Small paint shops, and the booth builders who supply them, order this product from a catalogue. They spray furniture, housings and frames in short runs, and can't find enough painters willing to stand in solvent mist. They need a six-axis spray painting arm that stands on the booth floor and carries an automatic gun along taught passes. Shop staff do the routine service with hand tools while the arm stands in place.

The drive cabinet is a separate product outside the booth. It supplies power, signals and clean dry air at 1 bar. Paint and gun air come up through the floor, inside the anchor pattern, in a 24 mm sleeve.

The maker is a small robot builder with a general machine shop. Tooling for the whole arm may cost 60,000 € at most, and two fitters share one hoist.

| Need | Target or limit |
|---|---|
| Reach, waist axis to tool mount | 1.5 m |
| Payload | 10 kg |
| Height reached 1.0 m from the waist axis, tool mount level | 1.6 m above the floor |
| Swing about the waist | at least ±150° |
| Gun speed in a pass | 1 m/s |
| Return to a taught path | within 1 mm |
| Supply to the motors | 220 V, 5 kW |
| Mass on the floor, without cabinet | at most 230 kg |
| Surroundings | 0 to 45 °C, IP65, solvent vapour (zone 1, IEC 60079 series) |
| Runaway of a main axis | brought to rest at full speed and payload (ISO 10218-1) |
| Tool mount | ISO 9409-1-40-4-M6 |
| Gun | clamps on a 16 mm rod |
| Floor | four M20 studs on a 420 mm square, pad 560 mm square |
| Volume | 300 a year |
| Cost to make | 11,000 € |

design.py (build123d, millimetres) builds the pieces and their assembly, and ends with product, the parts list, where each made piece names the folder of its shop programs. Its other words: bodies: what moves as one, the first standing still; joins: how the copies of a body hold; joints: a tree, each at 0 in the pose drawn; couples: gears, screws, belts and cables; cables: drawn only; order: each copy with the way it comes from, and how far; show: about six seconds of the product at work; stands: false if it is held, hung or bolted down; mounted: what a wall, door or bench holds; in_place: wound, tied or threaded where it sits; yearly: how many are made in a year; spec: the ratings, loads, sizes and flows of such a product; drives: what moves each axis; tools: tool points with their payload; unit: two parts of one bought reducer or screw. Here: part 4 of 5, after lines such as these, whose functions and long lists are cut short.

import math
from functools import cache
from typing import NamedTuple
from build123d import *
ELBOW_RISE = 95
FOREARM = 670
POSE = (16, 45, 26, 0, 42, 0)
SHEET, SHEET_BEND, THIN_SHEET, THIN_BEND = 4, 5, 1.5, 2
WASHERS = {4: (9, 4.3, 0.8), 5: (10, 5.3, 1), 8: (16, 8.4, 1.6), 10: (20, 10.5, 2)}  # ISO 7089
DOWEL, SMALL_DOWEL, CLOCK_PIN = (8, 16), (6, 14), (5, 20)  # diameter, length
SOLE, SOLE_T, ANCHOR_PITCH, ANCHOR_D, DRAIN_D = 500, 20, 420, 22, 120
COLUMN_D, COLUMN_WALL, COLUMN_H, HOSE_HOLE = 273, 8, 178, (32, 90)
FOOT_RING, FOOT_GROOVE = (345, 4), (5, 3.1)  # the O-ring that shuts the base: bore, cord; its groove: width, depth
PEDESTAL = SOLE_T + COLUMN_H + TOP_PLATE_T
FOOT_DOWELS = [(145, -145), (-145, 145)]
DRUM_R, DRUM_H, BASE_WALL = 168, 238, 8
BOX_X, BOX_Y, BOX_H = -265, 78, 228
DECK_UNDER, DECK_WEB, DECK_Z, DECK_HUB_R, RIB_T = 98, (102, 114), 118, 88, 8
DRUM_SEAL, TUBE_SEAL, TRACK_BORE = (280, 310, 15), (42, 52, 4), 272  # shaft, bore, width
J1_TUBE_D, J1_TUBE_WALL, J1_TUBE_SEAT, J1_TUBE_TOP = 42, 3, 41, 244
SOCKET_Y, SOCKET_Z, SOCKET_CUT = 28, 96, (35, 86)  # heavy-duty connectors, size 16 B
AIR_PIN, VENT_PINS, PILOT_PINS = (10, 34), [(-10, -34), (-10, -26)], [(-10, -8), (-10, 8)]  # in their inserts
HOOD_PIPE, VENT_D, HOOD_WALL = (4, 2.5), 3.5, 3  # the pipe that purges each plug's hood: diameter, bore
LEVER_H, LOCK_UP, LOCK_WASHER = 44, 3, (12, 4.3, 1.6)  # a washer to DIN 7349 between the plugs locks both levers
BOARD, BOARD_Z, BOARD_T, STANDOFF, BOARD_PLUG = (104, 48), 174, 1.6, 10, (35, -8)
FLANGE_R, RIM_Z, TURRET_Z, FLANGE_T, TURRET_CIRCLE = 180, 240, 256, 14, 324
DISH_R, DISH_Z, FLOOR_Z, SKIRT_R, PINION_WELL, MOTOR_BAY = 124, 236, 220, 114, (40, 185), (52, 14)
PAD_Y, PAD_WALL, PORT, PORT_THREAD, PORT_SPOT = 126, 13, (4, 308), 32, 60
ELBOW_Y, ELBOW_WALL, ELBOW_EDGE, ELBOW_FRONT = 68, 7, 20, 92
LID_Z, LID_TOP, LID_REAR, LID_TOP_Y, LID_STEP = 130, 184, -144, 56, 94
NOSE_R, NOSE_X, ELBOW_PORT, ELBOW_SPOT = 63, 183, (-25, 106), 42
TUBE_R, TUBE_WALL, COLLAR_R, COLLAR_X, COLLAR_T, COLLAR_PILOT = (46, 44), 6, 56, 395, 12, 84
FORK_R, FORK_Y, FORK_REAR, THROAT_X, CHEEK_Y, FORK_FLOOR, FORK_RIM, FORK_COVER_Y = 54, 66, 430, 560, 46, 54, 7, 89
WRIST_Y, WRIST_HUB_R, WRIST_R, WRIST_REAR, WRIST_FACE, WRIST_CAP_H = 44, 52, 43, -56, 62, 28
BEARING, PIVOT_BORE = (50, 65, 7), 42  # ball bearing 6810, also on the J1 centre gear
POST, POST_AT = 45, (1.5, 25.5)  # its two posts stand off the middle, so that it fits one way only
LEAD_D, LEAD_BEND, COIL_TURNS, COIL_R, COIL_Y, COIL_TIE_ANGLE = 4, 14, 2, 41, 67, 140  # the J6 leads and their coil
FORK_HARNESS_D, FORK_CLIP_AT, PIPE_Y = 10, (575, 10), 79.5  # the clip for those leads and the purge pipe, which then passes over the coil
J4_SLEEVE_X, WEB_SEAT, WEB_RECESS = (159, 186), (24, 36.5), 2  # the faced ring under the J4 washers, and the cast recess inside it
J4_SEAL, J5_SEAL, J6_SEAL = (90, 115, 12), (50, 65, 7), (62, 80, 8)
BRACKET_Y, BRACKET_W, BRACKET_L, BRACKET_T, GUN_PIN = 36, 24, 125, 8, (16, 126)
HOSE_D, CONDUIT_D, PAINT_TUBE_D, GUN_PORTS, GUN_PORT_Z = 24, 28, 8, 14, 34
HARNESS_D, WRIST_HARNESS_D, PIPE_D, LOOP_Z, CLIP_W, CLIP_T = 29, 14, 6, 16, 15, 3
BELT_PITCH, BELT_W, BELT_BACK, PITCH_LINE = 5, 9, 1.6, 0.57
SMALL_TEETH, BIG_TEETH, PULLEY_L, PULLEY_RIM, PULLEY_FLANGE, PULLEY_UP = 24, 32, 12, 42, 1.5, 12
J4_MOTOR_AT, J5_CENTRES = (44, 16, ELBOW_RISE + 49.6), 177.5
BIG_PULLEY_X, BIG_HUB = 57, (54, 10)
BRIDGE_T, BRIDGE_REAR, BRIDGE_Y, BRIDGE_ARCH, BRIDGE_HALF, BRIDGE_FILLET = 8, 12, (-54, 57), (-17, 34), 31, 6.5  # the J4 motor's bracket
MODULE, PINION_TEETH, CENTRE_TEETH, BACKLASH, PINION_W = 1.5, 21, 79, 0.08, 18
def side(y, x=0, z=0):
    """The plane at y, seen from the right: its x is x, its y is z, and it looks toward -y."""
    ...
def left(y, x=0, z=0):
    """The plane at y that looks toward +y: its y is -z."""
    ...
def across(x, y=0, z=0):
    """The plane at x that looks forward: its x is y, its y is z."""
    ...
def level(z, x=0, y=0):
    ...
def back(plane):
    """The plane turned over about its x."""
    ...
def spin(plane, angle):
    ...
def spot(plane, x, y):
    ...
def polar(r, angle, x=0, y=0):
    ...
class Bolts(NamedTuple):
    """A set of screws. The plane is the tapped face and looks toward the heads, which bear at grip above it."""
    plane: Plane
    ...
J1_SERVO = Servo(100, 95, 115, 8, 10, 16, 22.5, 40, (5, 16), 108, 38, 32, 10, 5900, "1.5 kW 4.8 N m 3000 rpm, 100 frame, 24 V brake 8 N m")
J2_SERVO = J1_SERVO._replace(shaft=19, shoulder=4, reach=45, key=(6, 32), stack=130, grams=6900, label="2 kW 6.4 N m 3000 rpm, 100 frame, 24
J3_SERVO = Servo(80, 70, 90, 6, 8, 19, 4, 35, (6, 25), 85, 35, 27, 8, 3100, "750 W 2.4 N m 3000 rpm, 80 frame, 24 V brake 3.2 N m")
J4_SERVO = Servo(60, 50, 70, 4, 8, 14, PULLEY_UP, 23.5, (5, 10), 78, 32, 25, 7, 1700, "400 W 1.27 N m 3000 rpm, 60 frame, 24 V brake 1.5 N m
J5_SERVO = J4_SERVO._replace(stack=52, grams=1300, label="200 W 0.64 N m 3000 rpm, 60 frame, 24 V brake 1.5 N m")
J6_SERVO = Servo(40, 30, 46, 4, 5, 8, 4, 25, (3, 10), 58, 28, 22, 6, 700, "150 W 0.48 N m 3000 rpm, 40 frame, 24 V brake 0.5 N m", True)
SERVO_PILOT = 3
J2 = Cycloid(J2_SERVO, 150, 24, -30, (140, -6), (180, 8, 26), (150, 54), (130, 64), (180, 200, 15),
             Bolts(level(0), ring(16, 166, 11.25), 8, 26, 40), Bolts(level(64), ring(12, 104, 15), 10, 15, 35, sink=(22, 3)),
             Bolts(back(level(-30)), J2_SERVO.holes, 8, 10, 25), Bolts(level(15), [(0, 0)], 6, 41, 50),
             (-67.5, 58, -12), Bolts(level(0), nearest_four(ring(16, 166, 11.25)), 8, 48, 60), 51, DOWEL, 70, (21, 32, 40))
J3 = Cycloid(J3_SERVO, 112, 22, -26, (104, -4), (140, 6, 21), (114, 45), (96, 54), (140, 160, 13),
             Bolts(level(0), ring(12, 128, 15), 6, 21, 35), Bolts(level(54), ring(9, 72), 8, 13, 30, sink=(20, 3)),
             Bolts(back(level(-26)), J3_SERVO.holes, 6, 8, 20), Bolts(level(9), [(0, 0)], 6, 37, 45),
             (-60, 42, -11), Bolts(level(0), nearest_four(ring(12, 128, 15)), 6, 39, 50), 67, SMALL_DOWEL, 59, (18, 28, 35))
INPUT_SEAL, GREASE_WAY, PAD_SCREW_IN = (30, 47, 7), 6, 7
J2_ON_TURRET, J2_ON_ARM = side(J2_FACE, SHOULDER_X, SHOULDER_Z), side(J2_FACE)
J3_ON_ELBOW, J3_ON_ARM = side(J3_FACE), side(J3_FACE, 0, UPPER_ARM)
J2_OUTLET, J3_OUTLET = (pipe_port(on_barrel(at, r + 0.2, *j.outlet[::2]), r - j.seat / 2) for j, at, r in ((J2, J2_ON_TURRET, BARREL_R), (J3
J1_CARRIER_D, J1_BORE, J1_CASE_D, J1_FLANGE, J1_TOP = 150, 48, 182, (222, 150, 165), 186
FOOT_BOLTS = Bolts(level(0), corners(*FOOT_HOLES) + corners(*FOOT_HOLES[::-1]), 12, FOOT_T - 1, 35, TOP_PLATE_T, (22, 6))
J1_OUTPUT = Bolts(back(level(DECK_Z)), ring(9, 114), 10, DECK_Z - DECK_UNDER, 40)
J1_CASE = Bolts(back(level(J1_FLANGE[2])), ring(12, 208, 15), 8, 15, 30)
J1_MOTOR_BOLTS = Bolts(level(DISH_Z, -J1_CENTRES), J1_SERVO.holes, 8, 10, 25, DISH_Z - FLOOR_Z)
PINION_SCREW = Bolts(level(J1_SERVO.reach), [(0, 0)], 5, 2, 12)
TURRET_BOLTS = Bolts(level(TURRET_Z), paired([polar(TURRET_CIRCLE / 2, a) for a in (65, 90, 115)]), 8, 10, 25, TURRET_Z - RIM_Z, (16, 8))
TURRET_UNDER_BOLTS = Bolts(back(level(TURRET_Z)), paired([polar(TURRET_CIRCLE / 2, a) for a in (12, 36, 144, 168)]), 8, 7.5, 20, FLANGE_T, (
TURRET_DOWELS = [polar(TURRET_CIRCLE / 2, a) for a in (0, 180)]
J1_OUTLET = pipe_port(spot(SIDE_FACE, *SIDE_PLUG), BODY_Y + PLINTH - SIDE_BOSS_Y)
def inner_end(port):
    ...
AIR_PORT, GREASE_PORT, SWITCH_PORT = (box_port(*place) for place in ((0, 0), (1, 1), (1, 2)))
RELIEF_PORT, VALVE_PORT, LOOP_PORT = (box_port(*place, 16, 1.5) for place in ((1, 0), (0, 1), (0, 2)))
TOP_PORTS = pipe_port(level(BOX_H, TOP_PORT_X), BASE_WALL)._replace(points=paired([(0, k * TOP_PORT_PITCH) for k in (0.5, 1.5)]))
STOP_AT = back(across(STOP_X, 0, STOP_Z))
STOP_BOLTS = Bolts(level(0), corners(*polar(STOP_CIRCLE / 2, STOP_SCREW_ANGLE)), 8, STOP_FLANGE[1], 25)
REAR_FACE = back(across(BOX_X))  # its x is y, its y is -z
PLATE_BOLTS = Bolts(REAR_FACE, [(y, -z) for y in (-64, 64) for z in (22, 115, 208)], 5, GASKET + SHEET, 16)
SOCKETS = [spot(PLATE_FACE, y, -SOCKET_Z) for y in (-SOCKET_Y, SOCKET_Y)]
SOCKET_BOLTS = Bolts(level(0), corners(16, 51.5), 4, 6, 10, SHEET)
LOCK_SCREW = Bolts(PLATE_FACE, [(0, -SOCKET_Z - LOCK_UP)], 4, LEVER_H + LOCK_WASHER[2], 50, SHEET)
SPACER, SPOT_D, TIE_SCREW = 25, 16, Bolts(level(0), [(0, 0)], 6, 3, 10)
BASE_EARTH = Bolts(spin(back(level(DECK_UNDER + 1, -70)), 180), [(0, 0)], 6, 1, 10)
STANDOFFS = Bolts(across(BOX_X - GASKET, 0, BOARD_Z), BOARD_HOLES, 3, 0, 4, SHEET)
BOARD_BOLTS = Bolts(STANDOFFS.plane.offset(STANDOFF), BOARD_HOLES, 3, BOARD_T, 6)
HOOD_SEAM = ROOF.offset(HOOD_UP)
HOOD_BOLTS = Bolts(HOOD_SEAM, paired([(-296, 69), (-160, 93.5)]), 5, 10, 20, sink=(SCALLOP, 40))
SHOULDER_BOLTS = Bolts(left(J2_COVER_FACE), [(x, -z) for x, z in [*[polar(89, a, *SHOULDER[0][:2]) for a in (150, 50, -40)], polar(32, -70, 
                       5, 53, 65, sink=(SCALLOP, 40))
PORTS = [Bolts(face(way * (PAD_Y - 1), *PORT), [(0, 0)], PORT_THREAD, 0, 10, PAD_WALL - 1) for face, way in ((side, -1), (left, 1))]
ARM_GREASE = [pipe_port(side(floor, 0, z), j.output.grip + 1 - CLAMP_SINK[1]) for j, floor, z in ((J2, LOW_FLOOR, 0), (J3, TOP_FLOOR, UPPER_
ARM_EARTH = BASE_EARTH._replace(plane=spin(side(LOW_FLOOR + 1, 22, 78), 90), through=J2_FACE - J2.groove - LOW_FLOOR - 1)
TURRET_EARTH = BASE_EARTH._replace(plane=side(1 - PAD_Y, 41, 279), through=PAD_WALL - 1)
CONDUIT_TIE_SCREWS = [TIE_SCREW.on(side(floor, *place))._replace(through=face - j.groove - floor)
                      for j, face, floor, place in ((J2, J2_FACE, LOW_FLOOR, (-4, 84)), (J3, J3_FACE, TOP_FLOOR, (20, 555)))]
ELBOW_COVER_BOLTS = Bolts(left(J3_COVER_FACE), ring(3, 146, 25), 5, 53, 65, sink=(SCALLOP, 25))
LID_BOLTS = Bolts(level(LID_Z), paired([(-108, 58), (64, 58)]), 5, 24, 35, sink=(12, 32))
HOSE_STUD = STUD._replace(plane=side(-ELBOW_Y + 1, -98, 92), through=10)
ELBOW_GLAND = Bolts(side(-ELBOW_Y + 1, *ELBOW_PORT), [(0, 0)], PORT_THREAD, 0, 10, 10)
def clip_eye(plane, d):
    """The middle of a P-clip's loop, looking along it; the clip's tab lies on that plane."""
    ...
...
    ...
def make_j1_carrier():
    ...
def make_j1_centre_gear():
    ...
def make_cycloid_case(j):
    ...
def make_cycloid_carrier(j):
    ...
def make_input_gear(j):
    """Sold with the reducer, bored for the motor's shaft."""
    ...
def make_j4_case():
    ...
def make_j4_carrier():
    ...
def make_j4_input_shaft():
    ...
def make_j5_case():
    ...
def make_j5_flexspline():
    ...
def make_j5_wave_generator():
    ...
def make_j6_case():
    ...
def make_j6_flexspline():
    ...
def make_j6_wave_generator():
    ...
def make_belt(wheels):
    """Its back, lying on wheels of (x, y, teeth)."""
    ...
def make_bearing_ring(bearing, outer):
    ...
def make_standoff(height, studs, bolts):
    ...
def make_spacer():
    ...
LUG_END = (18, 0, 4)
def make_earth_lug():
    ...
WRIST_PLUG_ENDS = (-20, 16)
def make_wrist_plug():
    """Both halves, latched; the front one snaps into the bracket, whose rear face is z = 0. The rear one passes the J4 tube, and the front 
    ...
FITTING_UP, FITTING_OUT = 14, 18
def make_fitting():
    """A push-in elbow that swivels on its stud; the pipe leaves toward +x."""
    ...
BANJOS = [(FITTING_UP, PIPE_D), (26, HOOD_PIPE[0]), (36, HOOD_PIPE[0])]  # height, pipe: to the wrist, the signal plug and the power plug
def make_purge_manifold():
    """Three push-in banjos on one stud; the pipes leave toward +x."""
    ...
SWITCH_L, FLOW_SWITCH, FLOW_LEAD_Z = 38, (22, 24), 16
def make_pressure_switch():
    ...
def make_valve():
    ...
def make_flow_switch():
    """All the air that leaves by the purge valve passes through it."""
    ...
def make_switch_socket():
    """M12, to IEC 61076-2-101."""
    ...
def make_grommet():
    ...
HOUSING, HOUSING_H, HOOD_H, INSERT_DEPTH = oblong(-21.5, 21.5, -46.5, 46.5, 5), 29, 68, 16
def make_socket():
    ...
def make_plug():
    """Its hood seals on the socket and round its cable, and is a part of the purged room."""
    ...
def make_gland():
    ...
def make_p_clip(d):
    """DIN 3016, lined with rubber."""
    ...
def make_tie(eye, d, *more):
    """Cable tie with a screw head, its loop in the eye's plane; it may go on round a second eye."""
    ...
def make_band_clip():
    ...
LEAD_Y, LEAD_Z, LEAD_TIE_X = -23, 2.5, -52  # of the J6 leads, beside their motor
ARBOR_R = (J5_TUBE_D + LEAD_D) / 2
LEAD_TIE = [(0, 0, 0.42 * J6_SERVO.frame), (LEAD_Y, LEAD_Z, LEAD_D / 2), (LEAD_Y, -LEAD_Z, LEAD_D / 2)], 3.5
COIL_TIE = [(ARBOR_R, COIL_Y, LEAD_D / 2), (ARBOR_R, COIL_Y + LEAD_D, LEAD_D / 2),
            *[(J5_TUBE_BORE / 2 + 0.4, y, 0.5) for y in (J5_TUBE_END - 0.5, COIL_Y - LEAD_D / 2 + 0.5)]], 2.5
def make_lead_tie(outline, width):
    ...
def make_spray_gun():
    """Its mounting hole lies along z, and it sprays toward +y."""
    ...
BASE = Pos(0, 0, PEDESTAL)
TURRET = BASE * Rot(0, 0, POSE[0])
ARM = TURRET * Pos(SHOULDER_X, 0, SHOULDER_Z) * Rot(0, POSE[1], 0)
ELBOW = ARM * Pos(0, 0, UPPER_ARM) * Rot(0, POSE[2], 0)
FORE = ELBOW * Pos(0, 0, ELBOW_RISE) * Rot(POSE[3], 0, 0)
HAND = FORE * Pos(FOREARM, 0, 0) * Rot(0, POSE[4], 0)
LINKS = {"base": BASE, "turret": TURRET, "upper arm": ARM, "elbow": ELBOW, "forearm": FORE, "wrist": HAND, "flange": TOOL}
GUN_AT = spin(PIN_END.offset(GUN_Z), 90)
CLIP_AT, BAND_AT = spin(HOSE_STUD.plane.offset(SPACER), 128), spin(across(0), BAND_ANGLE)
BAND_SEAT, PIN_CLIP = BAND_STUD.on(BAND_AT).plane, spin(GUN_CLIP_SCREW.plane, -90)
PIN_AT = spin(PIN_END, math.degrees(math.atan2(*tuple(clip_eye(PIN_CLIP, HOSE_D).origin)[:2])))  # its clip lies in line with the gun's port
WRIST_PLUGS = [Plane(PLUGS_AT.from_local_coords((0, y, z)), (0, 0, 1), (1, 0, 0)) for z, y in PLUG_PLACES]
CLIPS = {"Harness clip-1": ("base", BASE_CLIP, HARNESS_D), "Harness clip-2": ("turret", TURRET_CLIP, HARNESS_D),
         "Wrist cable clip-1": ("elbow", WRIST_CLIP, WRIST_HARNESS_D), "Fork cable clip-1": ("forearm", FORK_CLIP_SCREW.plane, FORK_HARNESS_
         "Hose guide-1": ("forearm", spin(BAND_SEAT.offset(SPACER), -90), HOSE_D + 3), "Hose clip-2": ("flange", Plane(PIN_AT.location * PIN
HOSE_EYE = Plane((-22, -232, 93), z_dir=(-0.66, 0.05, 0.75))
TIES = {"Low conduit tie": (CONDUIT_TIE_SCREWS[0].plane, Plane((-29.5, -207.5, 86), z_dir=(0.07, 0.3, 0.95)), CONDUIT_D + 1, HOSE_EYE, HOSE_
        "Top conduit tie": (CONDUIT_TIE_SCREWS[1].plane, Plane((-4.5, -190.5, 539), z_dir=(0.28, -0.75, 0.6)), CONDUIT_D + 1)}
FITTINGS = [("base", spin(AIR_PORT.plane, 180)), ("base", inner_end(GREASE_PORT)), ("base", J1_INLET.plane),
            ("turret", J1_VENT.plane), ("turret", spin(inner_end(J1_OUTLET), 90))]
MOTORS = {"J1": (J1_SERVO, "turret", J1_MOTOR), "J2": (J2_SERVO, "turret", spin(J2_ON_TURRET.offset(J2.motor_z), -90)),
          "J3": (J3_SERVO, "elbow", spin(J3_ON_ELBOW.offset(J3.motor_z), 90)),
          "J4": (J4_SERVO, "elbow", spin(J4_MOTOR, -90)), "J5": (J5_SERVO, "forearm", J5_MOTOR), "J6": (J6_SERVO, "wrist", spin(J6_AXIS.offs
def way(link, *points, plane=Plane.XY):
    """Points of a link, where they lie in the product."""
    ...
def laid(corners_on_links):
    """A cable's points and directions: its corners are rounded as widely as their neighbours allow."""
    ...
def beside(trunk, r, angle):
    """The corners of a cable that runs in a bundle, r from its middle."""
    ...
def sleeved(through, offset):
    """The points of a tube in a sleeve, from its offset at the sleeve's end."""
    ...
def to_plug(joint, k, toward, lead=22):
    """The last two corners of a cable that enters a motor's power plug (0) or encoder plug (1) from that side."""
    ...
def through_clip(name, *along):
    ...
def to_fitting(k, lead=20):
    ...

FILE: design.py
def from_manifold(k, lead):
    return way("base", *[(FITTING_OUT + x, 0, BANJOS[k][0]) for x in (-10, 0, lead)], plane=inner_end(AIR_PORT))


def to_lug(link, earth, lead=20):
    return way(link, (LUG_END[0] + lead, *LUG_END[1:]), LUG_END, plane=earth.plane)


def from_socket(k, *pin, lead=30):
    """From a pin row of the power socket (0) or the signal socket (1)."""
    return way("base", (*pin, -INSERT_DEPTH), (*pin, -INSERT_DEPTH - lead), plane=SOCKETS[k])


def to_switch_socket(pin, lead):
    return way("base", (0, pin, -lead), (0, pin, -LOOP_PORT.length), plane=LOOP_PORT.plane)


def ringed(r, sizes, start=0):
    """The places of cables of those sizes that lie side by side round a bundle's middle."""
    return [(r, start + 360 * (sum(sizes[:k]) + d / 2) / sum(sizes)) for k, d in enumerate(sizes)]


def cable(d, finish, *corners_on_links):
    return {"d": d, "finish": finish, "through": laid(corners_on_links)}


# One airtight conduit runs from the turret through the upper arm to the elbow; its low loop passes 12 over the connector box
CONDUIT = [*way("turret", (PORT[0], -PAD_Y - 8, PORT[1]), (PORT[0], -PAD_Y - 26, PORT[1]), (PORT[0], -230, PORT[1]), (125, -255, 240), (258, -220, 315)),
           *way("upper arm", (15, -225, -25), (-45, -217, 70), (5, -171, 175), (0, -155, 260), (0, -145, 400), (-30, -135, 520), (52, -320, 600)),
           *way("elbow", (-5, -245, 140), (ELBOW_PORT[0], -150, ELBOW_PORT[1]), (ELBOW_PORT[0], -ELBOW_Y - 8, ELBOW_PORT[1]))]
# In the base the harness lies in a loop on the top plate, which lets the connector plate be drawn out 250. J1 twists the 730 between the two clips,
# and J4 the 500 between its clip and its bush: up to 360 degrees a metre at the ends of their ranges, for which the cables are rated
WAIST = [*through_clip("Harness clip-1", 32, 10, -10, -50), *way("base", *[(x, y, LOOP_Z) for x, y in ((-55, 115), (112, 115), (112, 0), (0, 0))], (0, 0, DECK_UNDER - 6)),
         *way("turret", (0, 0, J1_TUBE_TOP + 6), (0, 0, 277))]
TO_ELBOW = [*beside(WAIST, 5, 180), *way("turret", (-1.4, -4.8, PORT[1]), (PORT[0], -PAD_Y + 40, PORT[1])), *CONDUIT,
            *way("elbow", (ELBOW_PORT[0], -ELBOW_Y + 9, ELBOW_PORT[1]))]
CORE_COLOURS, EARTH_COLOUR, AIR_COLOUR = ("orange rubber", "green rubber"), "#9ab81e rubber", "blue plastic"
SLOTS = dict(zip(("J3 signal", "J4 power", "J6 power", "J6 signal", "J5 signal", "J5 power", "air", "J4 signal"), ringed(6.5, (5, 5, 4, 4, 5, 5, PIPE_D, 5), -90)))
WRIST_SLOTS = dict(zip(("J6 power", "J5 power", "J5 signal", "air", "J6 signal"), ringed(4.1, (4, 5, 5, PIPE_D, 4))))
PLUG_OF = dict(zip(("J5 power", "J6 power", "J5 signal", "J6 signal"), WRIST_PLUGS))
J4_WAY = [*through_clip("Wrist cable clip-1", -10, 10), *way("forearm", (BUSH_X - 10, 0, 0), (BUSH_X + BUSH_T + 2, 0, 0))]


def motor_cable(k, d, trunk, slot, tail, pin):
    return cable(d, CORE_COLOURS[k], *from_socket(k, *pin), *beside(trunk, *slot), *tail)


def to_wrist_plug(name):
    _, y, z = PLUG_OF[name].origin
    x = ELBOW_PORT[0] + (z - LID_Z - 22) * 0.7
    return way("elbow", (x, y + 8, ELBOW_PORT[1] + 3), (x, y, z), (PLUGS_AT.origin.X + WRIST_PLUG_ENDS[1], y, z))


def through_j4(name):
    """Round the turn at the elbow's rear, and along J4 to the bush in the fork's neck."""
    corners_on_links = beside(J4_WAY, *WRIST_SLOTS[name])
    return [("elbow", corners_on_links[0][1] - Plane(ELBOW).x_dir * 22), *corners_on_links]


def wrist_cable(name, d, tail):
    start = way("elbow", (0, 0, WRIST_PLUG_ENDS[0]), (0, 0, -58), plane=PLUG_OF[name])
    return cable(d, CORE_COLOURS["signal" in name], *start, *through_j4(name), *tail)


def cheek_way(z, y, place):
    """From the fork's neck out to the right cheek, and through the clip there, at that place in its loop."""
    eye = clip_eye(FORK_CLIP_SCREW.plane, FORK_HARNESS_D)
    return [*way("forearm", (450, 0, z), (450, y, z), (MOTOR_X, y, z)), *way("forearm", *[(*place, s) for s in (-25, -CLIP_W / 2, CLIP_W / 2, 20)], plane=eye)]


def to_j5_plug(k):
    return [*way("forearm", (440, 0, 2), (456, -14 - 14 * k, 39), (THROAT_X - 13, -14 - 28 * k, 39)), *to_plug("J5", k, (1, 0, 0), 17.5)]

def lead_coil(k):
    """A flat spiral under the right cover, which winds up as J5 bends down; from the tie at its inner end, through the notch and down the J5 cable tube."""
    y, steps = COIL_Y + k * LEAD_D, 12 * COIL_TURNS
    step = (360 * COIL_TURNS + 90 + POSE[4] - COIL_TIE_ANGLE) / steps
    spiral = [polar((ARBOR_R + (COIL_R - ARBOR_R) * n / steps) / math.cos(math.radians(step / 2)), COIL_TIE_ANGLE + n * step) for n in range(steps, -1, -1)]
    turn = COIL_TIE_ANGLE - step / 2
    x, z = polar(ARBOR_R - LEAD_BEND, turn)
    notch = [polar(LEAD_BEND / math.cos(math.radians(turn / 4)), turn * t, x, z) for t in (0.75, 0.25)]
    bore = (x + LEAD_BEND, z - LEAD_BEND - k * LEAD_D)
    points = way("wrist", *[(*p, y) for p in (*spiral, *notch, (bore[0], z), bore)], (*bore, -LEAD_Y), plane=side(0))
    return [("forearm" if n < steps / 2 else link, p) for n, (link, p) in enumerate(points)]


def to_j6_plug(k):
    """Through the coil and the J5 cable tube, and back beside the motor to its rear end."""
    z, (x, _, plug_z) = LEAD_Z * (1 - 2 * k), MOTORS["J6"][2].from_local_coords(J6_SERVO.plugs[k])
    return [*cheek_way(-z, -COIL_Y - k * LEAD_D, (2.5, (k - 0.5) * LEAD_D)), *way("forearm", (FOREARM - 40, -COIL_Y - k * LEAD_D, COIL_R - 8)), *lead_coil(k),
            *way("wrist", (LEAD_TIE_X + 4, LEAD_Y, z), (x - 2, LEAD_Y, z), (x - 2, -J6_SERVO.plug, plug_z))]


HARNESS = [
    motor_cable(0, 9, WAIST, (10, 28), [*way("turret", (-2, 10, 306), (10, 72, 308)), *to_plug("J1", 0, (0, -1, 0), 62)], (0, 30)),
    motor_cable(1, 5, WAIST, (12, 66), [*way("turret", (-9, 8, 300), (15, 10, 345)), *to_plug("J1", 1, (1, 0, 0), 30)], (0, 30)),
    motor_cable(0, 9, WAIST, (10, -28), [*way("turret", (7, 7, 305), (80, 20, 385)), *to_plug("J2", 0, (0, -1, 0), 40)], (0, 18)),
    motor_cable(1, 5, WAIST, (12, -66), [*way("turret", (12, 2, 295), (90, 40, 370)), *to_plug("J2", 1, (1, 0, 0), 40)], (0, 18)),
    motor_cable(0, 7, TO_ELBOW, (0, 0), [*way("elbow", (-25, -25, 100)), *to_plug("J3", 0, (0, 0, 1), 30)], (0, 6)),
    motor_cable(1, 5, TO_ELBOW, SLOTS["J3 signal"], [*way("elbow", (-25, -25, 100), (-34, 20, 56)), *to_plug("J3", 1, (0, 1, 0), 26)], (0, 6)),
    motor_cable(0, 5, TO_ELBOW, SLOTS["J4 power"], to_plug("J4", 0, (0, -1, 0), 25), (0, -6)),
    motor_cable(1, 5, TO_ELBOW, SLOTS["J4 signal"], [*way("elbow", (-30, -38, 106)), *to_plug("J4", 1, (0, -1, 0), 30)], (0, -6)),
    *[motor_cable("signal" in name, d, TO_ELBOW, SLOTS[name], to_wrist_plug(name), (0, pin))
      for joint, d, pin in (("J5", 5, -18), ("J6", 4, -30)) for name in (f"{joint} power", f"{joint} signal")],
    *[wrist_cable(f"J5 {kind}", 5, to_j5_plug(k)) for k, kind in enumerate(("power", "signal"))],
    *[wrist_cable(f"J6 {kind}", LEAD_D, to_j6_plug(k)) for k, kind in enumerate(("power", "signal"))]]
# The purge pipe is nylon. Its end is bent hot: it bridges the J6 leads' coil and stands on the J5 axis, where tube and leads turn round it
PURGE_PIPE = cable(PIPE_D, AIR_COLOUR, *from_manifold(0, 90), *beside(TO_ELBOW, *SLOTS["air"])[4:],
                   *way("elbow", (-28, -38, 102), (-122, -42, 98)), *through_j4("air"), *cheek_way(-9, -70, (-2.1, 0)),
                   *way("forearm", (FOREARM - 55, -PIPE_Y, 18), *[(FOREARM, -y, 0) for y in (PIPE_Y, PIPE_Y - 3 * PIPE_D, PIVOT_END)]))
# The pipes to the two plugs' hoods have loops, as the harness has
HOOD_PIPES = [cable(HOOD_PIPE[0], AIR_COLOUR, *from_manifold(2 - k, 25), *way("base", *loop), *from_socket(k, *AIR_PIN)[::-1]) for k, loop in enumerate((
    [(-120, 24, 68), (-38, 0, 68), (-52, -36, 84), (-135, 6, 80), (-172, 10, 54), (-208, -6, 50)],
    [(-120, 33, 68), (-28, 4, 68), (-48, -44, 88), (-135, 14, 86), (-190, 30, 60)]))]
PILOT_LINKS = [cable(2, "red rubber", *from_socket(k, *PILOT_PINS[0], lead=15), *from_socket(k, *PILOT_PINS[1], lead=15)[::-1]) for k in (0, 1)]
GREASE_PIPES = [cable(PIPE_D, "white plastic", *to_fitting(1)[::-1], *to_fitting(2, 30)), cable(PIPE_D, "white plastic", *to_fitting(3, 56)[::-1], *to_fitting(4)[1:])]
BATTERY_LEAD = cable(4, "grey rubber", *way("base", *[(BOX_X + x, BOARD_PLUG[0] + 1, BOARD_Z + BOARD_PLUG[1]) for x in (18, 45)],
                                            (BOX_X + 45, SOCKET_Y + 10, SOCKET_Z + 34), (BOX_X + INSERT_DEPTH - 5, SOCKET_Y + 10, SOCKET_Z + 34)))
SWITCH_LEADS = [cable(4, "blue rubber", *way("base", (0, 0, SWITCH_L), (0, 0, SWITCH_L + 16), (-28, 10, SWITCH_L + 16), plane=inner_end(SWITCH_PORT)), *to_switch_socket(-3, 32)),
                cable(4, "blue rubber", *way("base", (0, FLOW_SWITCH[0] / 2, FLOW_LEAD_Z), plane=inner_end(VALVE_PORT)), *to_switch_socket(3, 32))]
# The earth lead has a loop of its own, as long as the harness's
EARTH_LEADS = [cable(4, EARTH_COLOUR, *from_socket(0, -10, 30), *way("base", (-190, -52, 62), (-135, -52, 62), (-105, -115, 40), (-35, -135, 40),
                                                                        (-35, -75, 70), (-115, -35, 85)), *to_lug("base", BASE_EARTH, 30)),
               cable(2.5, EARTH_COLOUR, *to_lug("turret", TURRET_EARTH)[::-1], *way("turret", (80, -195, 280)), *beside(CONDUIT[3:7], CONDUIT_D / 2 + 1.5, 180),
                     *way("upper arm", (-8, -194, 105), (10, -190, 140)), *to_lug("upper arm", ARM_EARTH, 35))]
HOSE_Z = SOLE_T + HOSE_HOLE[1] - PEDESTAL
# The paint hose is held at the low hub, the elbow and the gun, so that J1, J3 and the wrist each have their own slack.
# 1460 lie between the elbow and the gun, of which a flip of the wrist takes up 1340
PAINT_HOSE = [
    *way("base", (0, 0, 2 - PEDESTAL), (0, 0, HOSE_Z), (-215, 0, HOSE_Z), (-325, -85, -60), (-485, -95, -5), (-495, -105, 195),
         (-345, -160, 200), (-245, -260, -55), (-70, -305, -200), (270, -350, -205), (210, -310, 10)),
    *way("turret", (165, -280, 215)), *way("upper arm", *[(0, 0, s) for s in (-90, 0, 170)], plane=HOSE_EYE), *way("upper arm", (-90, -300, 420), (115, -405, 680)),
    *way("elbow", (-85, -225, -45)), *through_clip("Hose clip-1", -90, -CLIP_W / 2, CLIP_W / 2, 90),
    *through_clip("Hose guide-1", 70, 0, -60), *way("forearm", (450, -165, -100), (515, -315, -375), (630, -295, -410), (775, -175, -170)),
    *through_clip("Hose clip-2", 55, CLIP_W / 2, -CLIP_W / 2 - 2)]


def gun_tube(x, y):
    """In the sleeve, and on to its port on the gun."""
    (link, port), (_, middle) = way("flange", (GUN_AXIS + x, y, -GUN_PORT_Z), (GUN_AXIS, 0, -GUN_PORT_Z), plane=GUN_AT)
    through = sleeved(laid(PAINT_HOSE), port - middle)
    return {"d": PAINT_TUBE_D, "finish": "white plastic", "through": [*through, [link, list(port), through[-1][2]]]}


# ---------------------------------------------------------------- assembly

ROTORS = {"J1 rotor": "turret", "J1 centre gear": "turret", "J2 rotor": "turret", "J3 rotor": "elbow", "J4 rotor": "elbow",
          "J4 input": "elbow", "J5 rotor": "forearm", "J5 input": "forearm", "J6 rotor": "wrist"}
J1_M, J2_M, J3_M, J4_M, J5_M, J6_M = (plane for _, _, plane in MOTORS.values())
J5_INPUT, BIG_PULLEY_AT, BOARD_AT = J5_AXIS.offset(FORK_FLOOR), J4_AXIS.offset(BIG_PULLEY_X), BOARD_BOLTS.plane
BELT_UP = PULLEY_UP + PULLEY_FLANGE + (PULLEY_L - PULLEY_FLANGE - BELT_W) / 2


def short_case(j):
    """The case screws that don't hold the stop block."""
    return j.case._replace(points=j.case.points[2:-2])


# Screws: the body that carries them, their standard, and their sets
CAP, BUTTON, GRUB, PLUG = "ISO4762", "ISO7380", "ISO4026", "DIN 906"  # the taper of the plugs and fittings is left out
SCREWS = {
    "Foot screw": ("base", CAP, FOOT_BOLTS), "J1 output screw": ("base", CAP, J1_OUTPUT), "Plate screw": ("base", CAP, PLATE_BOLTS),
    "Socket screw": ("base", CAP, *[SOCKET_BOLTS.on(at) for at in SOCKETS]), "Stay screw, thread lock": ("base", CAP, STAY_BOLTS.on(STAY_AT)),
    "Lever lock screw, thread lock": ("base", CAP, LOCK_SCREW), "J1 stop screw": ("base", CAP, STOP_BOLTS.on(STOP_AT)), "Spare port plug": ("base", PLUG, TOP_PORTS),
    "Earth screw, thread lock": ("base", CAP, BASE_EARTH), "Board screw": ("base", CAP, BOARD_BOLTS),
    "Base clip screw, thread lock": ("base", CAP, TIE_SCREW.on(BASE_CLIP)), "J1 grease plug": ("base", PLUG, GREASE_PORT),
    "Harness bracket screw": ("turret", CAP, ANGLE_BOLTS.on(ANGLE_AT)), "Turret clip screw, thread lock": ("turret", CAP, TIE_SCREW.on(TURRET_CLIP)),
    "Turret earth screw, thread lock": ("turret", CAP, TURRET_EARTH),
    "Turret screw": ("turret", CAP, TURRET_BOLTS), "Turntable screw, thread lock": ("turret", CAP, TURRET_UNDER_BOLTS),
    "J1 outlet plug": ("turret", PLUG, J1_OUTLET), "J2 outlet plug": ("turret", PLUG, J2_OUTLET),
    "J1 case screw": ("turret", CAP, J1_CASE), "J1 motor screw": ("turret", CAP, J1_MOTOR_BOLTS),
    "Pinion screw, thread lock": ("J1 rotor", CAP, PINION_SCREW.on(J1_M)), "Hood screw": ("turret", CAP, HOOD_BOLTS),
    "J2 case screw": ("turret", CAP, short_case(J2).on(J2_ON_TURRET)), "J2 stop screw": ("turret", CAP, J2.stop.on(J2_ON_TURRET)),
    "J2 motor screw": ("turret", CAP, J2.motor.on(J2_ON_TURRET)),
    "J2 end screw, thread lock": ("J2 rotor", CAP, J2.end.on(J2_ON_TURRET)),
    "Shoulder cover screw": ("turret", CAP, SHOULDER_BOLTS), "J2 output screw, thread lock": ("upper arm", CAP, J2.output.on(J2_ON_ARM)),
    "J3 output screw, thread lock": ("upper arm", CAP, J3.output.on(J3_ON_ARM)),
    "J2 pad screw, thread lock": ("upper arm", BUTTON, pad_screws(*ARM_HUBS[0])), "J3 pad screw, thread lock": ("upper arm", BUTTON, pad_screws(*ARM_HUBS[1])),
    "Arm grease plug": ("upper arm", PLUG, *ARM_GREASE), "Arm earth screw, thread lock": ("upper arm", CAP, ARM_EARTH),
    "Conduit tie screw, thread lock": ("upper arm", CAP, *CONDUIT_TIE_SCREWS),
    "J3 case screw": ("elbow", CAP, short_case(J3).on(J3_ON_ELBOW)), "J3 stop screw": ("elbow", CAP, J3.stop.on(J3_ON_ELBOW)),
    "J3 motor screw": ("elbow", CAP, J3.motor.on(J3_ON_ELBOW)), "J3 outlet plug": ("elbow", PLUG, J3_OUTLET),
    "J3 end screw, thread lock": ("J3 rotor", CAP, J3.end.on(J3_ON_ELBOW)),
    "Elbow cover screw": ("elbow", CAP, ELBOW_COVER_BOLTS), "Lid screw": ("elbow", CAP, LID_BOLTS), "Hose clip screw, thread lock": ("elbow", CAP, TIE_SCREW.on(CLIP_AT)),
    "J4 case screw": ("elbow", CAP, J4_CASE.on(J4_AXIS)), "J4 motor screw, thread lock": ("elbow", CAP, J4_MOTOR_BOLTS.on(J4_M)),
    "J4 bracket screw": ("elbow", CAP, J4_BRACKET_BOLTS), "Plug bracket screw": ("elbow", CAP, PLUG_BOLTS.on(PLUGS_AT)),
    "Wrist clip screw, thread lock": ("elbow", CAP, TIE_SCREW.on(WRIST_CLIP)), "Hose guide screw, thread lock": ("forearm", CAP, TIE_SCREW.on(CLIPS["Hose guide-1"][1])),
    "J4 pulley screw, thread lock": ("J4 rotor", BUTTON, PULLEY_SCREW.on(J4_M)),
    "Pulley set screw, thread lock": ("J4 input", GRUB, *[b.on(BIG_PULLEY_AT) for b in BIG_PULLEY_SCREWS]),
    "J4 output screw, thread lock": ("forearm", CAP, J4_OUTPUT.on(across(0))), "Collar screw": ("forearm", CAP, COLLAR_BOLTS.on(across(0))),
    "J5 case screw": ("forearm", CAP, J5_CASE.on(CHEEKS[0])), "Pivot screw": ("forearm", CAP, PIVOT_BOLTS.on(CHEEKS[1])),
    "J5 motor screw, thread lock": ("forearm", CAP, BELT_MOTOR_BOLTS.on(J5_M)),
    "J5 plate screw": ("forearm", CAP, J5_PLATE_BOLTS), "J5 pulley screw, thread lock": ("J5 rotor", BUTTON, PULLEY_SCREW.on(J5_M)),
    "J5 input screw, thread lock": ("J5 input", BUTTON, PULLEY_SCREW.on(J5_INPUT)),
    "Left cover screw": ("forearm", CAP, FORK_COVER_BOLTS), "Right cover screw": ("forearm", CAP, FORK_COVER_BOLTS._replace(plane=FORK_SIDES[1])),
    "Fork clip screw, thread lock": ("forearm", CAP, FORK_CLIP_SCREW), "J5 tube screw, thread lock": ("wrist", CAP, J5_TUBE_BOLTS.on(side(0))),
    "J5 output screw": ("wrist", CAP, J5_OUTPUT.on(left(0))), "Wrist cap screw": ("wrist", CAP, WRIST_CAP_BOLTS.on(WRIST_CAP_AT)),
    "J6 case screw": ("wrist", CAP, J6_CASE.on(J6_AXIS)), "J6 motor screw": ("wrist", CAP, J6_MOTOR_BOLTS.on(J6_AXIS)),
    "J6 end screw, thread lock": ("J6 rotor", CAP, J6_END.on(J6_AXIS)),
    "J6 output screw": ("flange", CAP, J6_OUTPUT.on(J6_AXIS)), "Tool screw, thread lock": ("flange", CAP, TOOL_BOLTS.on(J6_AXIS)),
    "Gun pin screw, thread lock": ("flange", CAP, GUN_PIN_SCREW.on(TOOL_FACE)), "Gun clip screw, thread lock": ("flange", CAP, GUN_CLIP_SCREW.on(PIN_AT)),
    "Gun set screw, thread lock": ("flange", GRUB, GUN_SCREW.on(GUN_AT))}
# Where a reducer's torque passes by friction, the heads bear on the aluminium through hard washers
WASHED = {f"{joint} output screw, thread lock": f"{joint} output washer" for joint in ("J2", "J3", "J4")}


def on(body, plane=Plane.XY):
    """Where a plane of that body's link lies in the product."""
    return LINKS[ROTORS.get(body, body)] * plane.location


def screws(name):
    body, standard, *sets = SCREWS[name]
    screw = {CAP: make_cap_screw, BUTTON: make_button_screw, GRUB: make_set_screw, PLUG: make_set_screw}[standard](sets[0].size, sets[0].length)
    return [on(body, at.offset(b.grip + (WASHERS[b.size][2] if name in WASHED else 0))) * screw for b in sets for at in b.spots]


def washers(name):
    body, _, b = SCREWS[name]
    disc = washer(*WASHERS[b.size])
    return [on(body, at.offset(b.grip)) * disc for at in b.spots]


def tie(name):
    head, *loops = TIES[name]
    return on("upper arm", head) * make_tie(*[Plane(head.location.inverse() * word.location) if isinstance(word, Plane) else word for word in loops])


def clip(name):
    link, tab, d = CLIPS[name]
    return on(link, tab) * make_p_clip(d)


def face_ring_at(face):
    """In the groove of a carrier's face."""
    return face.offset(-0.25 * O_RING_CORD)


def input_seal_at(j, at):
    return back(at.offset(j.rear[1] - 1))


def dust_seal_at(j, at):
    return back(at.offset(j.flange[1] + 1 + j.dust_seal[2]))


if __name__ == "__main__":
    pulley, pulley_flange, fork_cover, fork_gasket = make_small_pulley(), make_pulley_flange(), make_fork_cover(), make_fork_gasket()
    gland, input_seal, inner_ring, outer_ring = make_gland(), make_lip_seal(*INPUT_SEAL), make_bearing_ring(BEARING, False), make_bearing_ring(BEARING, True)
    fitting, small_dowel, j1_bush, j2_pad, j3_pad = make_fitting(), make_dowel(*SMALL_DOWEL), make_j1_cable_bush(), make_j2_stop_pad(), make_j3_stop_pad()
    dowel, spacer, earth_lug, face_o_ring, wrist_plug = make_dowel(*DOWEL), make_spacer(), make_earth_lug(), make_face_o_ring(FACE_RING), make_wrist_plug()
    clock_pin = make_dowel(*CLOCK_PIN)
    assembly = Compound(children=[
        Pos(0, 0, 0) * make_sole_plate(),  # Sole plate-1
        Pos(0, 0, SOLE_T) * make_column(),  # Column-1
        back(across(-COLUMN_D / 2, 0, SOLE_T + HOSE_HOLE[1])).location * make_grommet(),  # Hose grommet-1
        Pos(0, 0, SOLE_T + COLUMN_H) * make_top_plate(),  # Top plate-1
        on("base", level(FOOT_RING[1] / 2 - FOOT_GROOVE[1])) * make_face_o_ring(*FOOT_RING),  # Foot O-ring-1
        *[on("base", level(-DOWEL[1] / 2, *p)) * dowel for p in FOOT_DOWELS],  # Foot dowel
        BASE * make_base(),  # Base-1
        *screws("Foot screw"),  # Foot screw
        on("base", REAR_FACE) * make_plate_gasket(),  # Plate gasket-1
        on("base", REAR_FACE) * make_connector_plate(),  # Connector plate-1
        *screws("Plate screw"),  # Plate screw
        on("base", SOCKETS[0]) * make_socket(),  # Power socket-1
        on("base", SOCKETS[1]) * make_socket(),  # Signal socket-1
        *screws("Socket screw"),  # Socket screw
        on("base", SOCKETS[0]) * make_plug(),  # Power plug-1
        on("base", SOCKETS[1]) * make_plug(),  # Signal plug-1
        on("base", LOCK_SCREW.spots[0].offset(LEVER_H)) * washer(*LOCK_WASHER),  # Lever lock washer-1
        *screws("Lever lock screw, thread lock"),  # Lever lock screw, thread lock
        on("base", BASE_EARTH.plane) * earth_lug,  # Earth lug-1
        *screws("Earth screw, thread lock"),  # Earth screw, thread lock
        on("base", STAY_AT) * make_harness_stay(),  # Harness stay-1
        *screws("Stay screw, thread lock"),  # Stay screw, thread lock
        clip("Harness clip-1"),  # Harness clip-1
        *screws("Base clip screw, thread lock"),  # Base clip screw, thread lock
        *[on(*place) * fitting for place in FITTINGS],  # Push-in fitting
        on("base", inner_end(AIR_PORT)) * make_purge_manifold(),  # Purge manifold-1
        on("base", inner_end(SWITCH_PORT)) * make_pressure_switch(),  # Pressure switch-1
        on("base", inner_end(VALVE_PORT)) * make_flow_switch(),  # Flow switch-1
        on("base", LOOP_PORT.plane) * make_switch_socket(),  # Switch socket-1
        on("base", VALVE_PORT.plane) * make_valve(),  # Purge valve-1
        on("base", RELIEF_PORT.plane) * make_valve(),  # Relief valve-1
        *screws("Spare port plug"),  # Spare port plug
        *screws("J1 grease plug"),  # J1 grease plug

        *[on("base", at) * make_standoff(STANDOFF, STANDOFFS, BOARD_BOLTS) for at in STANDOFFS.spots],  # Standoff
        on("base", BOARD_AT) * make_battery_board(),  # Battery board-1
        *screws("Board screw"),  # Board screw

        on("base", level(DECK_UNDER)) * make_j1_cable_tube(),  # J1 cable tube-1
        *[on("base", at) * j1_bush for at in (back(level(DECK_UNDER)), level(J1_TUBE_TOP))],  # J1 cable bush
        on("base", STOP_AT) * make_j1_stop_pin(),  # J1 stop pin-1
        on("base", STOP_AT.offset(STOP_TIP)) * make_j1_stop_pad(),  # J1 stop pad-1
        *screws("J1 stop screw"),  # J1 stop screw
        on("base", level(DRUM_H - DRUM_SEAL[2])) * make_lip_seal(*DRUM_SEAL),  # Drum seal-1
        BASE * make_j1_carrier(),  # J1 reducer carrier-1
        on("base", face_ring_at(J1_OUTPUT.plane)) * make_face_o_ring(J1_FACE_RING),  # J1 face O-ring-1
        *screws("J1 output screw"),  # J1 output screw
        TURRET * make_j1_case(),  # J1 reducer case-1
        TURRET * make_j1_centre_gear(),  # J1 centre gear-1
        on("turret", level(J1_O_RING_Z)) * make_o_ring(J1_CASE_D),  # J1 O-ring-1
        *screws("J1 case screw"),  # J1 case screw
        TURRET * make_turntable(),  # Turntable-1
        TURRET * make_j1_seal_track(),  # J1 seal track-1
        on("turret", back(TUBE_SEAL_SEAT.plane)) * make_lip_seal(*TUBE_SEAL),  # Tube seal-1
        on("turret", level(FLOOR_Z)) * inner_ring,  # Bearing inner ring-1
        on("turret", level(FLOOR_Z)) * outer_ring,  # Bearing outer ring-1
        on("turret", ANGLE_AT) * make_harness_bracket(),  # Harness bracket-1
        *screws("Harness bracket screw"),  # Harness bracket screw
        clip("Harness clip-2"),  # Harness clip-2
        *screws("Turret clip screw, thread lock"),  # Turret clip screw, thread lock
        on("turret", J1_M) * make_stator(J1_SERVO),  # J1 motor stator-1
        on("turret", J1_M) * make_rotor(J1_SERVO, PINION_SCREW),  # J1 motor rotor-1
        on("turret", J1_M) * make_brake(J1_SERVO),  # J1 brake-1
        on("turret", J1_M) * make_encoder(J1_SERVO),  # J1 encoder-1
        *screws("J1 motor screw"),  # J1 motor screw
        on("turret", J1_M.offset(J1_SERVO.shoulder)) * make_j1_pinion(),  # J1 pinion-1
        on("turret", J1_M.offset(J1_SERVO.shoulder + PINION_W)) * make_end_washer(),  # End washer-1
        *screws("Pinion screw, thread lock"),  # Pinion screw, thread lock

        *[on("turret", level(TURRET_Z - DOWEL[1] / 2, *p)) * dowel for p in TURRET_DOWELS],  # Dowel
        TURRET * make_turret(),  # Turret-1
        *screws("Turret screw"),  # Turret screw
        *screws("Turntable screw, thread lock"),  # Turntable screw, thread lock
        on("turret", HOOD_SEAM) * make_hood_gasket(),  # Hood gasket-1
        on("turret", HOOD_SEAM) * make_hood(),  # Hood-1
        *screws("Hood screw"),  # Hood screw
        on("turret", SHOULDER_BOLTS.plane) * make_shoulder_gasket(),  # Shoulder gasket-1
        on("turret", SHOULDER_BOLTS.plane) * make_shoulder_cover(),  # Shoulder cover-1
        *screws("Shoulder cover screw"),  # Shoulder cover screw
        on("turret", PORTS[0].plane) * gland,  # Conduit gland-1
        on("turret", PORTS[1].plane) * make_side_cap(),  # Side cap-1
        *screws("J1 outlet plug"),  # J1 outlet plug
        on("turret", TURRET_EARTH.plane) * earth_lug,  # Earth lug-3
        *screws("Turret earth screw, thread lock"),  # Turret earth screw, thread lock

        on("turret", J2_ON_TURRET) * make_j2_motor_flange(),  # J2 motor flange-1
        on("turret", J2_ON_TURRET) * clock_pin_at(J2).offset(-CLOCK_PIN[1] / 2).location * clock_pin,  # Clocking pin-1
        on("turret", input_seal_at(J2, J2_ON_TURRET)) * input_seal,  # Input seal-1
        on("turret", J2_ON_TURRET) * make_cycloid_case(J2),  # J2 reducer case-1
        on("turret", J2_ON_TURRET.offset(J2.flange[1] - O_RING_BACK)) * make_o_ring(J2.rear[0]),  # J2 O-ring-1
        on("turret", J2_ON_TURRET) * make_j2_stop_block(),  # J2 stop block-1
        *[on("turret", J2_ON_TURRET) * at.offset(-DOWEL[1] / 2).location * dowel for at in stop_dowels(J2)],  # J2 stop dowel
        *screws("J2 stop screw"),  # J2 stop screw
        *screws("J2 outlet plug"),  # J2 outlet plug
        *screws("J2 case screw"),  # J2 case screw
        on("turret", J2_M) * make_stator(J2_SERVO),  # J2 motor stator-1
        on("turret", J2_M) * make_rotor(J2_SERVO, J2.end),  # J2 motor rotor-1
        on("turret", J2_M) * make_brake(J2_SERVO),  # J2 brake-1
        on("turret", J2_M) * make_encoder(J2_SERVO),  # J2 encoder-1
        *screws("J2 motor screw"),  # J2 motor screw
        on("turret", J2_M.offset(-J2.motor_z)) * make_input_gear(J2),  # J2 input gear-1
        *screws("J2 end screw, thread lock"),  # J2 end screw, thread lock
        on("upper arm", J2_ON_ARM) * make_cycloid_carrier(J2),  # J2 reducer carrier-1
        on("upper arm", face_ring_at(J2.output.on(J2_ON_ARM).plane)) * face_o_ring,  # Face O-ring-1
        on("upper arm", dust_seal_at(J2, J2_ON_ARM)) * make_lip_seal(*J2.dust_seal),  # J2 seal-1
        *washers("J2 output screw, thread lock"),  # J2 output washer
        *screws("J2 output screw, thread lock"),  # J2 output screw, thread lock
        *[on("upper arm", at) * j2_pad for at in pad_planes(*ARM_HUBS[0])],  # J2 stop pad
        *screws("J2 pad screw, thread lock"),  # J2 pad screw, thread lock
        ARM * make_upper_arm(),  # Upper arm-1
        *screws("Arm grease plug"),  # Arm grease plug
        on("upper arm", ARM_EARTH.plane) * earth_lug,  # Earth lug-2
        *screws("Arm earth screw, thread lock"),  # Arm earth screw, thread lock
        tie("Low conduit tie"),  # Low conduit tie-1
        tie("Top conduit tie"),  # Top conduit tie-1
        *screws("Conduit tie screw, thread lock"),  # Conduit tie screw, thread lock

        on("upper arm", J3_ON_ARM) * make_cycloid_carrier(J3),  # J3 reducer carrier-1
        on("upper arm", face_ring_at(J3.output.on(J3_ON_ARM).plane)) * face_o_ring,  # Face O-ring-2
        on("upper arm", dust_seal_at(J3, J3_ON_ARM)) * make_lip_seal(*J3.dust_seal),  # J3 seal-1
        *washers("J3 output screw, thread lock"),  # J3 output washer
        *screws("J3 output screw, thread lock"),  # J3 output screw, thread lock
        *[on("upper arm", at) * j3_pad for at in pad_planes(*ARM_HUBS[1])],  # J3 stop pad
        *screws("J3 pad screw, thread lock"),  # J3 pad screw, thread lock
        on("elbow", J3_ON_ELBOW) * make_j3_motor_flange(),  # J3 motor flange-1
        on("elbow", J3_ON_ELBOW) * clock_pin_at(J3).offset(-CLOCK_PIN[1] / 2).location * clock_pin,  # Clocking pin-2
        on("elbow", input_seal_at(J3, J3_ON_ELBOW)) * input_seal,  # Input seal-2
        on("elbow", J3_ON_ELBOW) * make_cycloid_case(J3),  # J3 reducer case-1
        on("elbow", J3_ON_ELBOW.offset(J3.flange[1] - O_RING_BACK)) * make_o_ring(J3.rear[0]),  # J3 O-ring-1
        on("elbow", J3_ON_ELBOW) * make_j3_stop_block(),  # J3 stop block-1
        *[on("elbow", J3_ON_ELBOW) * at.offset(-SMALL_DOWEL[1] / 2).location * small_dowel for at in stop_dowels(J3)],  # J3 stop dowel
        *screws("J3 stop screw"),  # J3 stop screw
        *screws("J3 outlet plug"),  # J3 outlet plug
        *screws("J3 case screw"),  # J3 case screw
        on("elbow", J3_M) * make_stator(J3_SERVO),  # J3 motor stator-1
        on("elbow", J3_M) * make_rotor(J3_SERVO, J3.end),  # J3 motor rotor-1
        on("elbow", J3_M) * make_brake(J3_SERVO),  # J3 brake-1
        on("elbow", J3_M) * make_encoder(J3_SERVO),  # J3 encoder-1
        *screws("J3 motor screw"),  # J3 motor screw
        on("elbow", J3_M.offset(-J3.motor_z)) * make_input_gear(J3),  # J3 input gear-1
        *screws("J3 end screw, thread lock"),  # J3 end screw, thread lock
        ELBOW * make_elbow(),  # Elbow-1
        on("elbow", ELBOW_COVER_BOLTS.plane) * make_elbow_gasket(),  # Elbow gasket-1
        on("elbow", ELBOW_COVER_BOLTS.plane) * make_elbow_cover(),  # Elbow cover-1
        *screws("Elbow cover screw"),  # Elbow cover screw
        on("elbow", LID_BOLTS.plane) * make_lid_gasket(),  # Lid gasket-1
        on("elbow", LID_BOLTS.plane) * make_elbow_lid(),  # Elbow lid-1
        *screws("Lid screw"),  # Lid screw
        on("elbow", ELBOW_GLAND.plane) * gland,  # Conduit gland-2
        on("elbow", HOSE_STUD.plane) * spacer,  # Spacer-1
        clip("Hose clip-1"),  # Hose clip-1
        *screws("Hose clip screw, thread lock"),  # Hose clip screw, thread lock
        on("elbow", PLUGS_AT) * make_plug_bracket(),  # Plug bracket-1
        *screws("Plug bracket screw"),  # Plug bracket screw
        *[on("elbow", at) * wrist_plug for at in WRIST_PLUGS],  # Wrist plug
        clip("Wrist cable clip-1"),  # Wrist cable clip-1
        *screws("Wrist clip screw, thread lock"),  # Wrist clip screw, thread lock

        on("elbow", J4_AXIS) * make_j4_case(),  # J4 reducer case-1
        on("elbow", J4_AXIS) * make_j4_input_shaft(),  # J4 input shaft-1
        *screws("J4 case screw"),  # J4 case screw
        on("elbow", J4_AXIS.offset(NOSE_X - J4_SEAL[2])) * make_lip_seal(*J4_SEAL),  # J4 seal-1
        on("elbow", BIG_PULLEY_AT) * make_hollow_pulley(),  # Hollow pulley-1
        *screws("Pulley set screw, thread lock"),  # Pulley set screw, thread lock
        ELBOW * make_j4_motor_bracket(),  # J4 motor bracket-1
        *[on("elbow", at.offset(BRIDGE_T)) * washer(*WASHERS[5]) for at in J4_BRACKET_BOLTS.spots],  # J4 bracket washer
        *screws("J4 bracket screw"),  # J4 bracket screw
        on("elbow", J4_M) * make_stator(J4_SERVO),  # J4 motor stator-1
        on("elbow", J4_M) * make_rotor(J4_SERVO, PULLEY_SCREW),  # J4 motor rotor-1
        on("elbow", J4_M) * make_brake(J4_SERVO),  # J4 brake-1
        on("elbow", J4_M) * make_encoder(J4_SERVO),  # J4 encoder-1
        *screws("J4 motor screw, thread lock"),  # J4 motor screw, thread lock
        on("elbow", J4_M.offset(PULLEY_UP)) * pulley,  # Small pulley-1
        on("elbow", J4_M.offset(PULLEY_UP + PULLEY_L)) * pulley_flange,  # Pulley flange-1
        *screws("J4 pulley screw, thread lock"),  # J4 pulley screw, thread lock
        on("elbow", across(J4_MOTOR_AT[0] + BELT_UP)) * make_belt([(0, ELBOW_RISE, BIG_TEETH), (*J4_MOTOR_AT[1:], SMALL_TEETH)]),  # J4 belt-1
        on("forearm", across(0)) * make_j4_carrier(),  # J4 reducer carrier-1
        on("forearm", back(across(TUBE_WEB - WEB_RECESS))) * make_j4_cable_tube(),  # J4 cable tube-1
        on("forearm", across(0)) * make_forearm_tube(),  # Forearm tube-1
        on("forearm", across(0)) * make_j4_sleeve(),  # J4 sleeve-1
        *washers("J4 output screw, thread lock"),  # J4 output washer
        *screws("J4 output screw, thread lock"),  # J4 output screw, thread lock
        on("forearm", BAND_AT) * make_band_clip(),  # Band clip-1
        on("forearm", BAND_SEAT) * spacer,  # Spacer-2
        clip("Hose guide-1"),  # Hose guide-1
        *screws("Hose guide screw, thread lock"),  # Hose guide screw, thread lock
        on("forearm", across(COLLAR_X - SMALL_DOWEL[1] / 2, *COLLAR_DOWEL)) * small_dowel,  # Collar dowel-1
        FORE * make_fork(),  # Fork-1
        on("forearm", across(BUSH_X)) * make_cable_bush(),  # Cable bush-1
        *screws("Collar screw"),  # Collar screw
        *[on("forearm", at) * fork_gasket for at in FORK_SIDES],  # Fork gasket
        *[on("forearm", at) * fork_cover for at in FORK_SIDES],  # Fork cover
        *screws("Left cover screw"),  # Left cover screw
        *screws("Right cover screw"),  # Right cover screw

        on("forearm", J5_MOTOR) * make_j5_motor_plate(),  # J5 motor plate-1
        *[on("forearm", at.offset(SHEET)) * washer(*WASHERS[4]) for at in J5_PLATE_BOLTS.spots],  # J5 plate washer
        *screws("J5 plate screw"),  # J5 plate screw
        on("forearm", J5_M) * make_stator(J5_SERVO),  # J5 motor stator-1
        on("forearm", J5_M) * make_rotor(J5_SERVO, PULLEY_SCREW),  # J5 motor rotor-1
        on("forearm", J5_M) * make_brake(J5_SERVO),  # J5 brake-1
        on("forearm", J5_M) * make_encoder(J5_SERVO),  # J5 encoder-1
        *screws("J5 motor screw, thread lock"),  # J5 motor screw, thread lock
        on("forearm", J5_M.offset(PULLEY_UP)) * pulley,  # Small pulley-2
        on("forearm", J5_M.offset(PULLEY_UP + PULLEY_L)) * pulley_flange,  # Pulley flange-2
        *screws("J5 pulley screw, thread lock"),  # J5 pulley screw, thread lock
        on("forearm", J5_INPUT.offset(PULLEY_UP)) * pulley,  # Small pulley-3
        on("forearm", J5_INPUT.offset(PULLEY_UP + PULLEY_L)) * pulley_flange,  # Pulley flange-3
        *screws("J5 input screw, thread lock"),  # J5 input screw, thread lock
        on("forearm", J5_INPUT.offset(BELT_UP)) * make_belt([(0, 0, SMALL_TEETH), (-J5_CENTRES, 0, SMALL_TEETH)]),  # J5 belt-1
        on("forearm", J5_AXIS) * make_j5_case(),  # J5 circular spline-1
        on("forearm", J5_AXIS) * make_j5_wave_generator(),  # J5 wave generator-1
        *screws("J5 case screw"),  # J5 case screw
        on("forearm", CHEEKS[1]) * make_j5_pivot(),  # J5 pivot-1
        *screws("Pivot screw"),  # Pivot screw
        clip("Fork cable clip-1"),  # Fork cable clip-1
        *screws("Fork clip screw, thread lock"),  # Fork clip screw, thread lock
        on("forearm", CHEEKS[1].offset(PIVOT_END)) * inner_ring,  # Bearing inner ring-2
        on("wrist", side(-PIVOT_END)) * outer_ring,  # Bearing outer ring-2
        on("wrist", side(J5_SEAL[2] - WRIST_Y)) * make_lip_seal(*J5_SEAL),  # J5 seal-1
        on("wrist", left(0)) * make_j5_flexspline(),  # J5 flexspline-1
        *screws("J5 output screw"),  # J5 output screw
        HAND * make_wrist_body(),  # Wrist body-1
        *[on("wrist", at) * make_standoff(POST, TUBE_POSTS, J5_TUBE_BOLTS) for at in TUBE_POSTS.spots],  # J5 tube post, thread lock
        on("wrist", side(0)) * make_j5_cable_tube(),  # J5 cable tube-1
        *screws("J5 tube screw, thread lock"),  # J5 tube screw, thread lock
        on("wrist", spin(side(0), COIL_TIE_ANGLE)) * side(COIL_TIE[1] / 2).location * make_lead_tie(*COIL_TIE),  # J5 tube tie-1
        on("wrist", WRIST_CAP_AT) * make_wrist_gasket(),  # Wrist gasket-1
        on("wrist", WRIST_CAP_AT) * make_wrist_cap(),  # Wrist cap-1
        *screws("Wrist cap screw"),  # Wrist cap screw

        on("wrist", J6_AXIS) * make_j6_motor_flange(),  # J6 motor flange-1
        on("wrist", J6_M) * make_stator(J6_SERVO),  # J6 motor stator-1
        on("wrist", J6_M) * make_rotor(J6_SERVO, J6_END),  # J6 motor rotor-1
        on("wrist", J6_M) * make_brake(J6_SERVO),  # J6 brake-1
        on("wrist", J6_M) * make_encoder(J6_SERVO),  # J6 encoder-1
        *screws("J6 motor screw"),  # J6 motor screw
        on("wrist", J6_AXIS) * make_j6_case(),  # J6 circular spline-1
        on("wrist", J6_M.offset(-J6_MOTOR_Z)) * make_j6_wave_generator(),  # J6 wave generator-1
        *screws("J6 end screw, thread lock"),  # J6 end screw, thread lock
        *screws("J6 case screw"),  # J6 case screw
        on("wrist", J6_SEAL_SEAT.plane.offset(-J6_SEAL[2])) * make_lip_seal(*J6_SEAL),  # J6 seal-1
        on("wrist", across(LEAD_TIE_X)) * make_lead_tie(*LEAD_TIE),  # J6 lead tie-1
        on("flange", J6_AXIS) * make_j6_flexspline(),  # J6 flexspline-1
        on("flange", J6_AXIS) * make_tool_flange(),  # Tool flange-1
        *screws("J6 output screw"),  # J6 output screw
        on("flange", TOOL_FACE) * make_gun_bracket(),  # Gun bracket-1
        on("flange", TOOL_FACE) * make_gun_spigot(),  # Gun spigot-1
        on("flange", spot(TOOL_FACE, *BRACKET_PINS[1][:2]).offset(BRACKET_T - SMALL_DOWEL[1])) * small_dowel,  # Gun dowel-1
        *screws("Tool screw, thread lock"),  # Tool screw, thread lock
        on("flange", PIN_AT) * make_gun_pin(),  # Gun pin-1
        *screws("Gun pin screw, thread lock"),  # Gun pin screw, thread lock
        on("flange", GUN_AT) * make_spray_gun(),  # Spray gun-1
        *screws("Gun set screw, thread lock"),  # Gun set screw, thread lock
        clip("Hose clip-2"),  # Hose clip-2
        *screws("Gun clip screw, thread lock"),  # Gun clip screw, thread lock
    ])


# ---------------------------------------------------------------- the product

# The castings that carry load (turntable, turret, upper arm, elbow, forearm tube, fork, wrist body) come from the foundry in the T6 temper
ORANGE, DARK, A356, AL6061 = "#f2661b paint", "#33363f paint", "aluminium A356", "aluminium 6061-T6"
J1_RATIO, CYCLOID_RATIO, J4_RATIO, J5_RATIO, J6_RATIO = 32.54, 121, 67, 80, 50


def copies(name, count=None):
    count = count or sum(len(b.points) for b in SCREWS[name][2:])
    return [f"{name}-{k + 1}" for k in range(count)]


def firsts(*names):
    return [name if name.split("-")[-1].isdigit() or name[0] == "@" else f"{name}-1" for name in names]


def threads(bolts, male=False):
    depth = bolts.length if male else bolts.thread
    return [{"male": male, "d": bolts.size, "pitch": bolts.pitch, "from": list(at.origin), "to": list(at.offset(-depth).origin)} for at in bolts.spots]


def stud(size, length, fine=0):
    return threads(Bolts(level(0), [(0, 0)], size, 0, length, fine=fine), True)


def taper(port):
    return stud(port.size, port.length, port.fine)


def made(name, material, finish, **more):
    return {name: {"folder": name.lower().replace(" ", "_"), "material": material, "finish": finish, **more}}


def bought(name, what, material, finish, grams, tapped=(), **more):
    return {name: {"bought": what, "material": material, "finish": finish, "grams": grams, **({"threads": tapped} if tapped else {}), **more}}


def servo_parts(joint):
    return [f"{joint} {part}" for part in ("motor stator", "brake", "encoder", "motor rotor")]


def servo_pieces(joint, screw):
    s = MOTORS[joint][0]
    what = f"AC servo motor 220 V {s.label}, 23-bit absolute encoder" + ", shaft to order" * (s.shoulder > SERVO_PILOT + 1)
    stator, brake, encoder, rotor = servo_parts(joint)
    return {**bought(stator, what, "steel", "black paint", round(0.5 * s.grams)),
            **bought(brake, what, "steel", "black paint", round(0.22 * s.grams)),
            **bought(encoder, what, "PA6-GF30", "black plastic", round(0.08 * s.grams)),
            **bought(rotor, what, "steel", "steel", round(0.2 * s.grams), threads(screw._replace(plane=level(s.reach))))}


REDUCERS = {"J1": ("J1 reducer case", "J1 reducer carrier", "J1 centre gear"), **{j: (f"{j} reducer case", f"{j} reducer carrier", f"{j} input gear") for j in ("J2", "J3")},
            "J4": ("J4 reducer case", "J4 reducer carrier", "J4 input shaft"), **{j: (f"{j} circular spline", f"{j} flexspline", f"{j} wave generator") for j in ("J5", "J6")}}


def reducer_pieces(joint, what, grams, *tapped):
    return {name: entry for part, weight, holes in zip(REDUCERS[joint], grams, tapped) for name, entry in bought(part, what, "steel", "steel", weight, holes).items()}
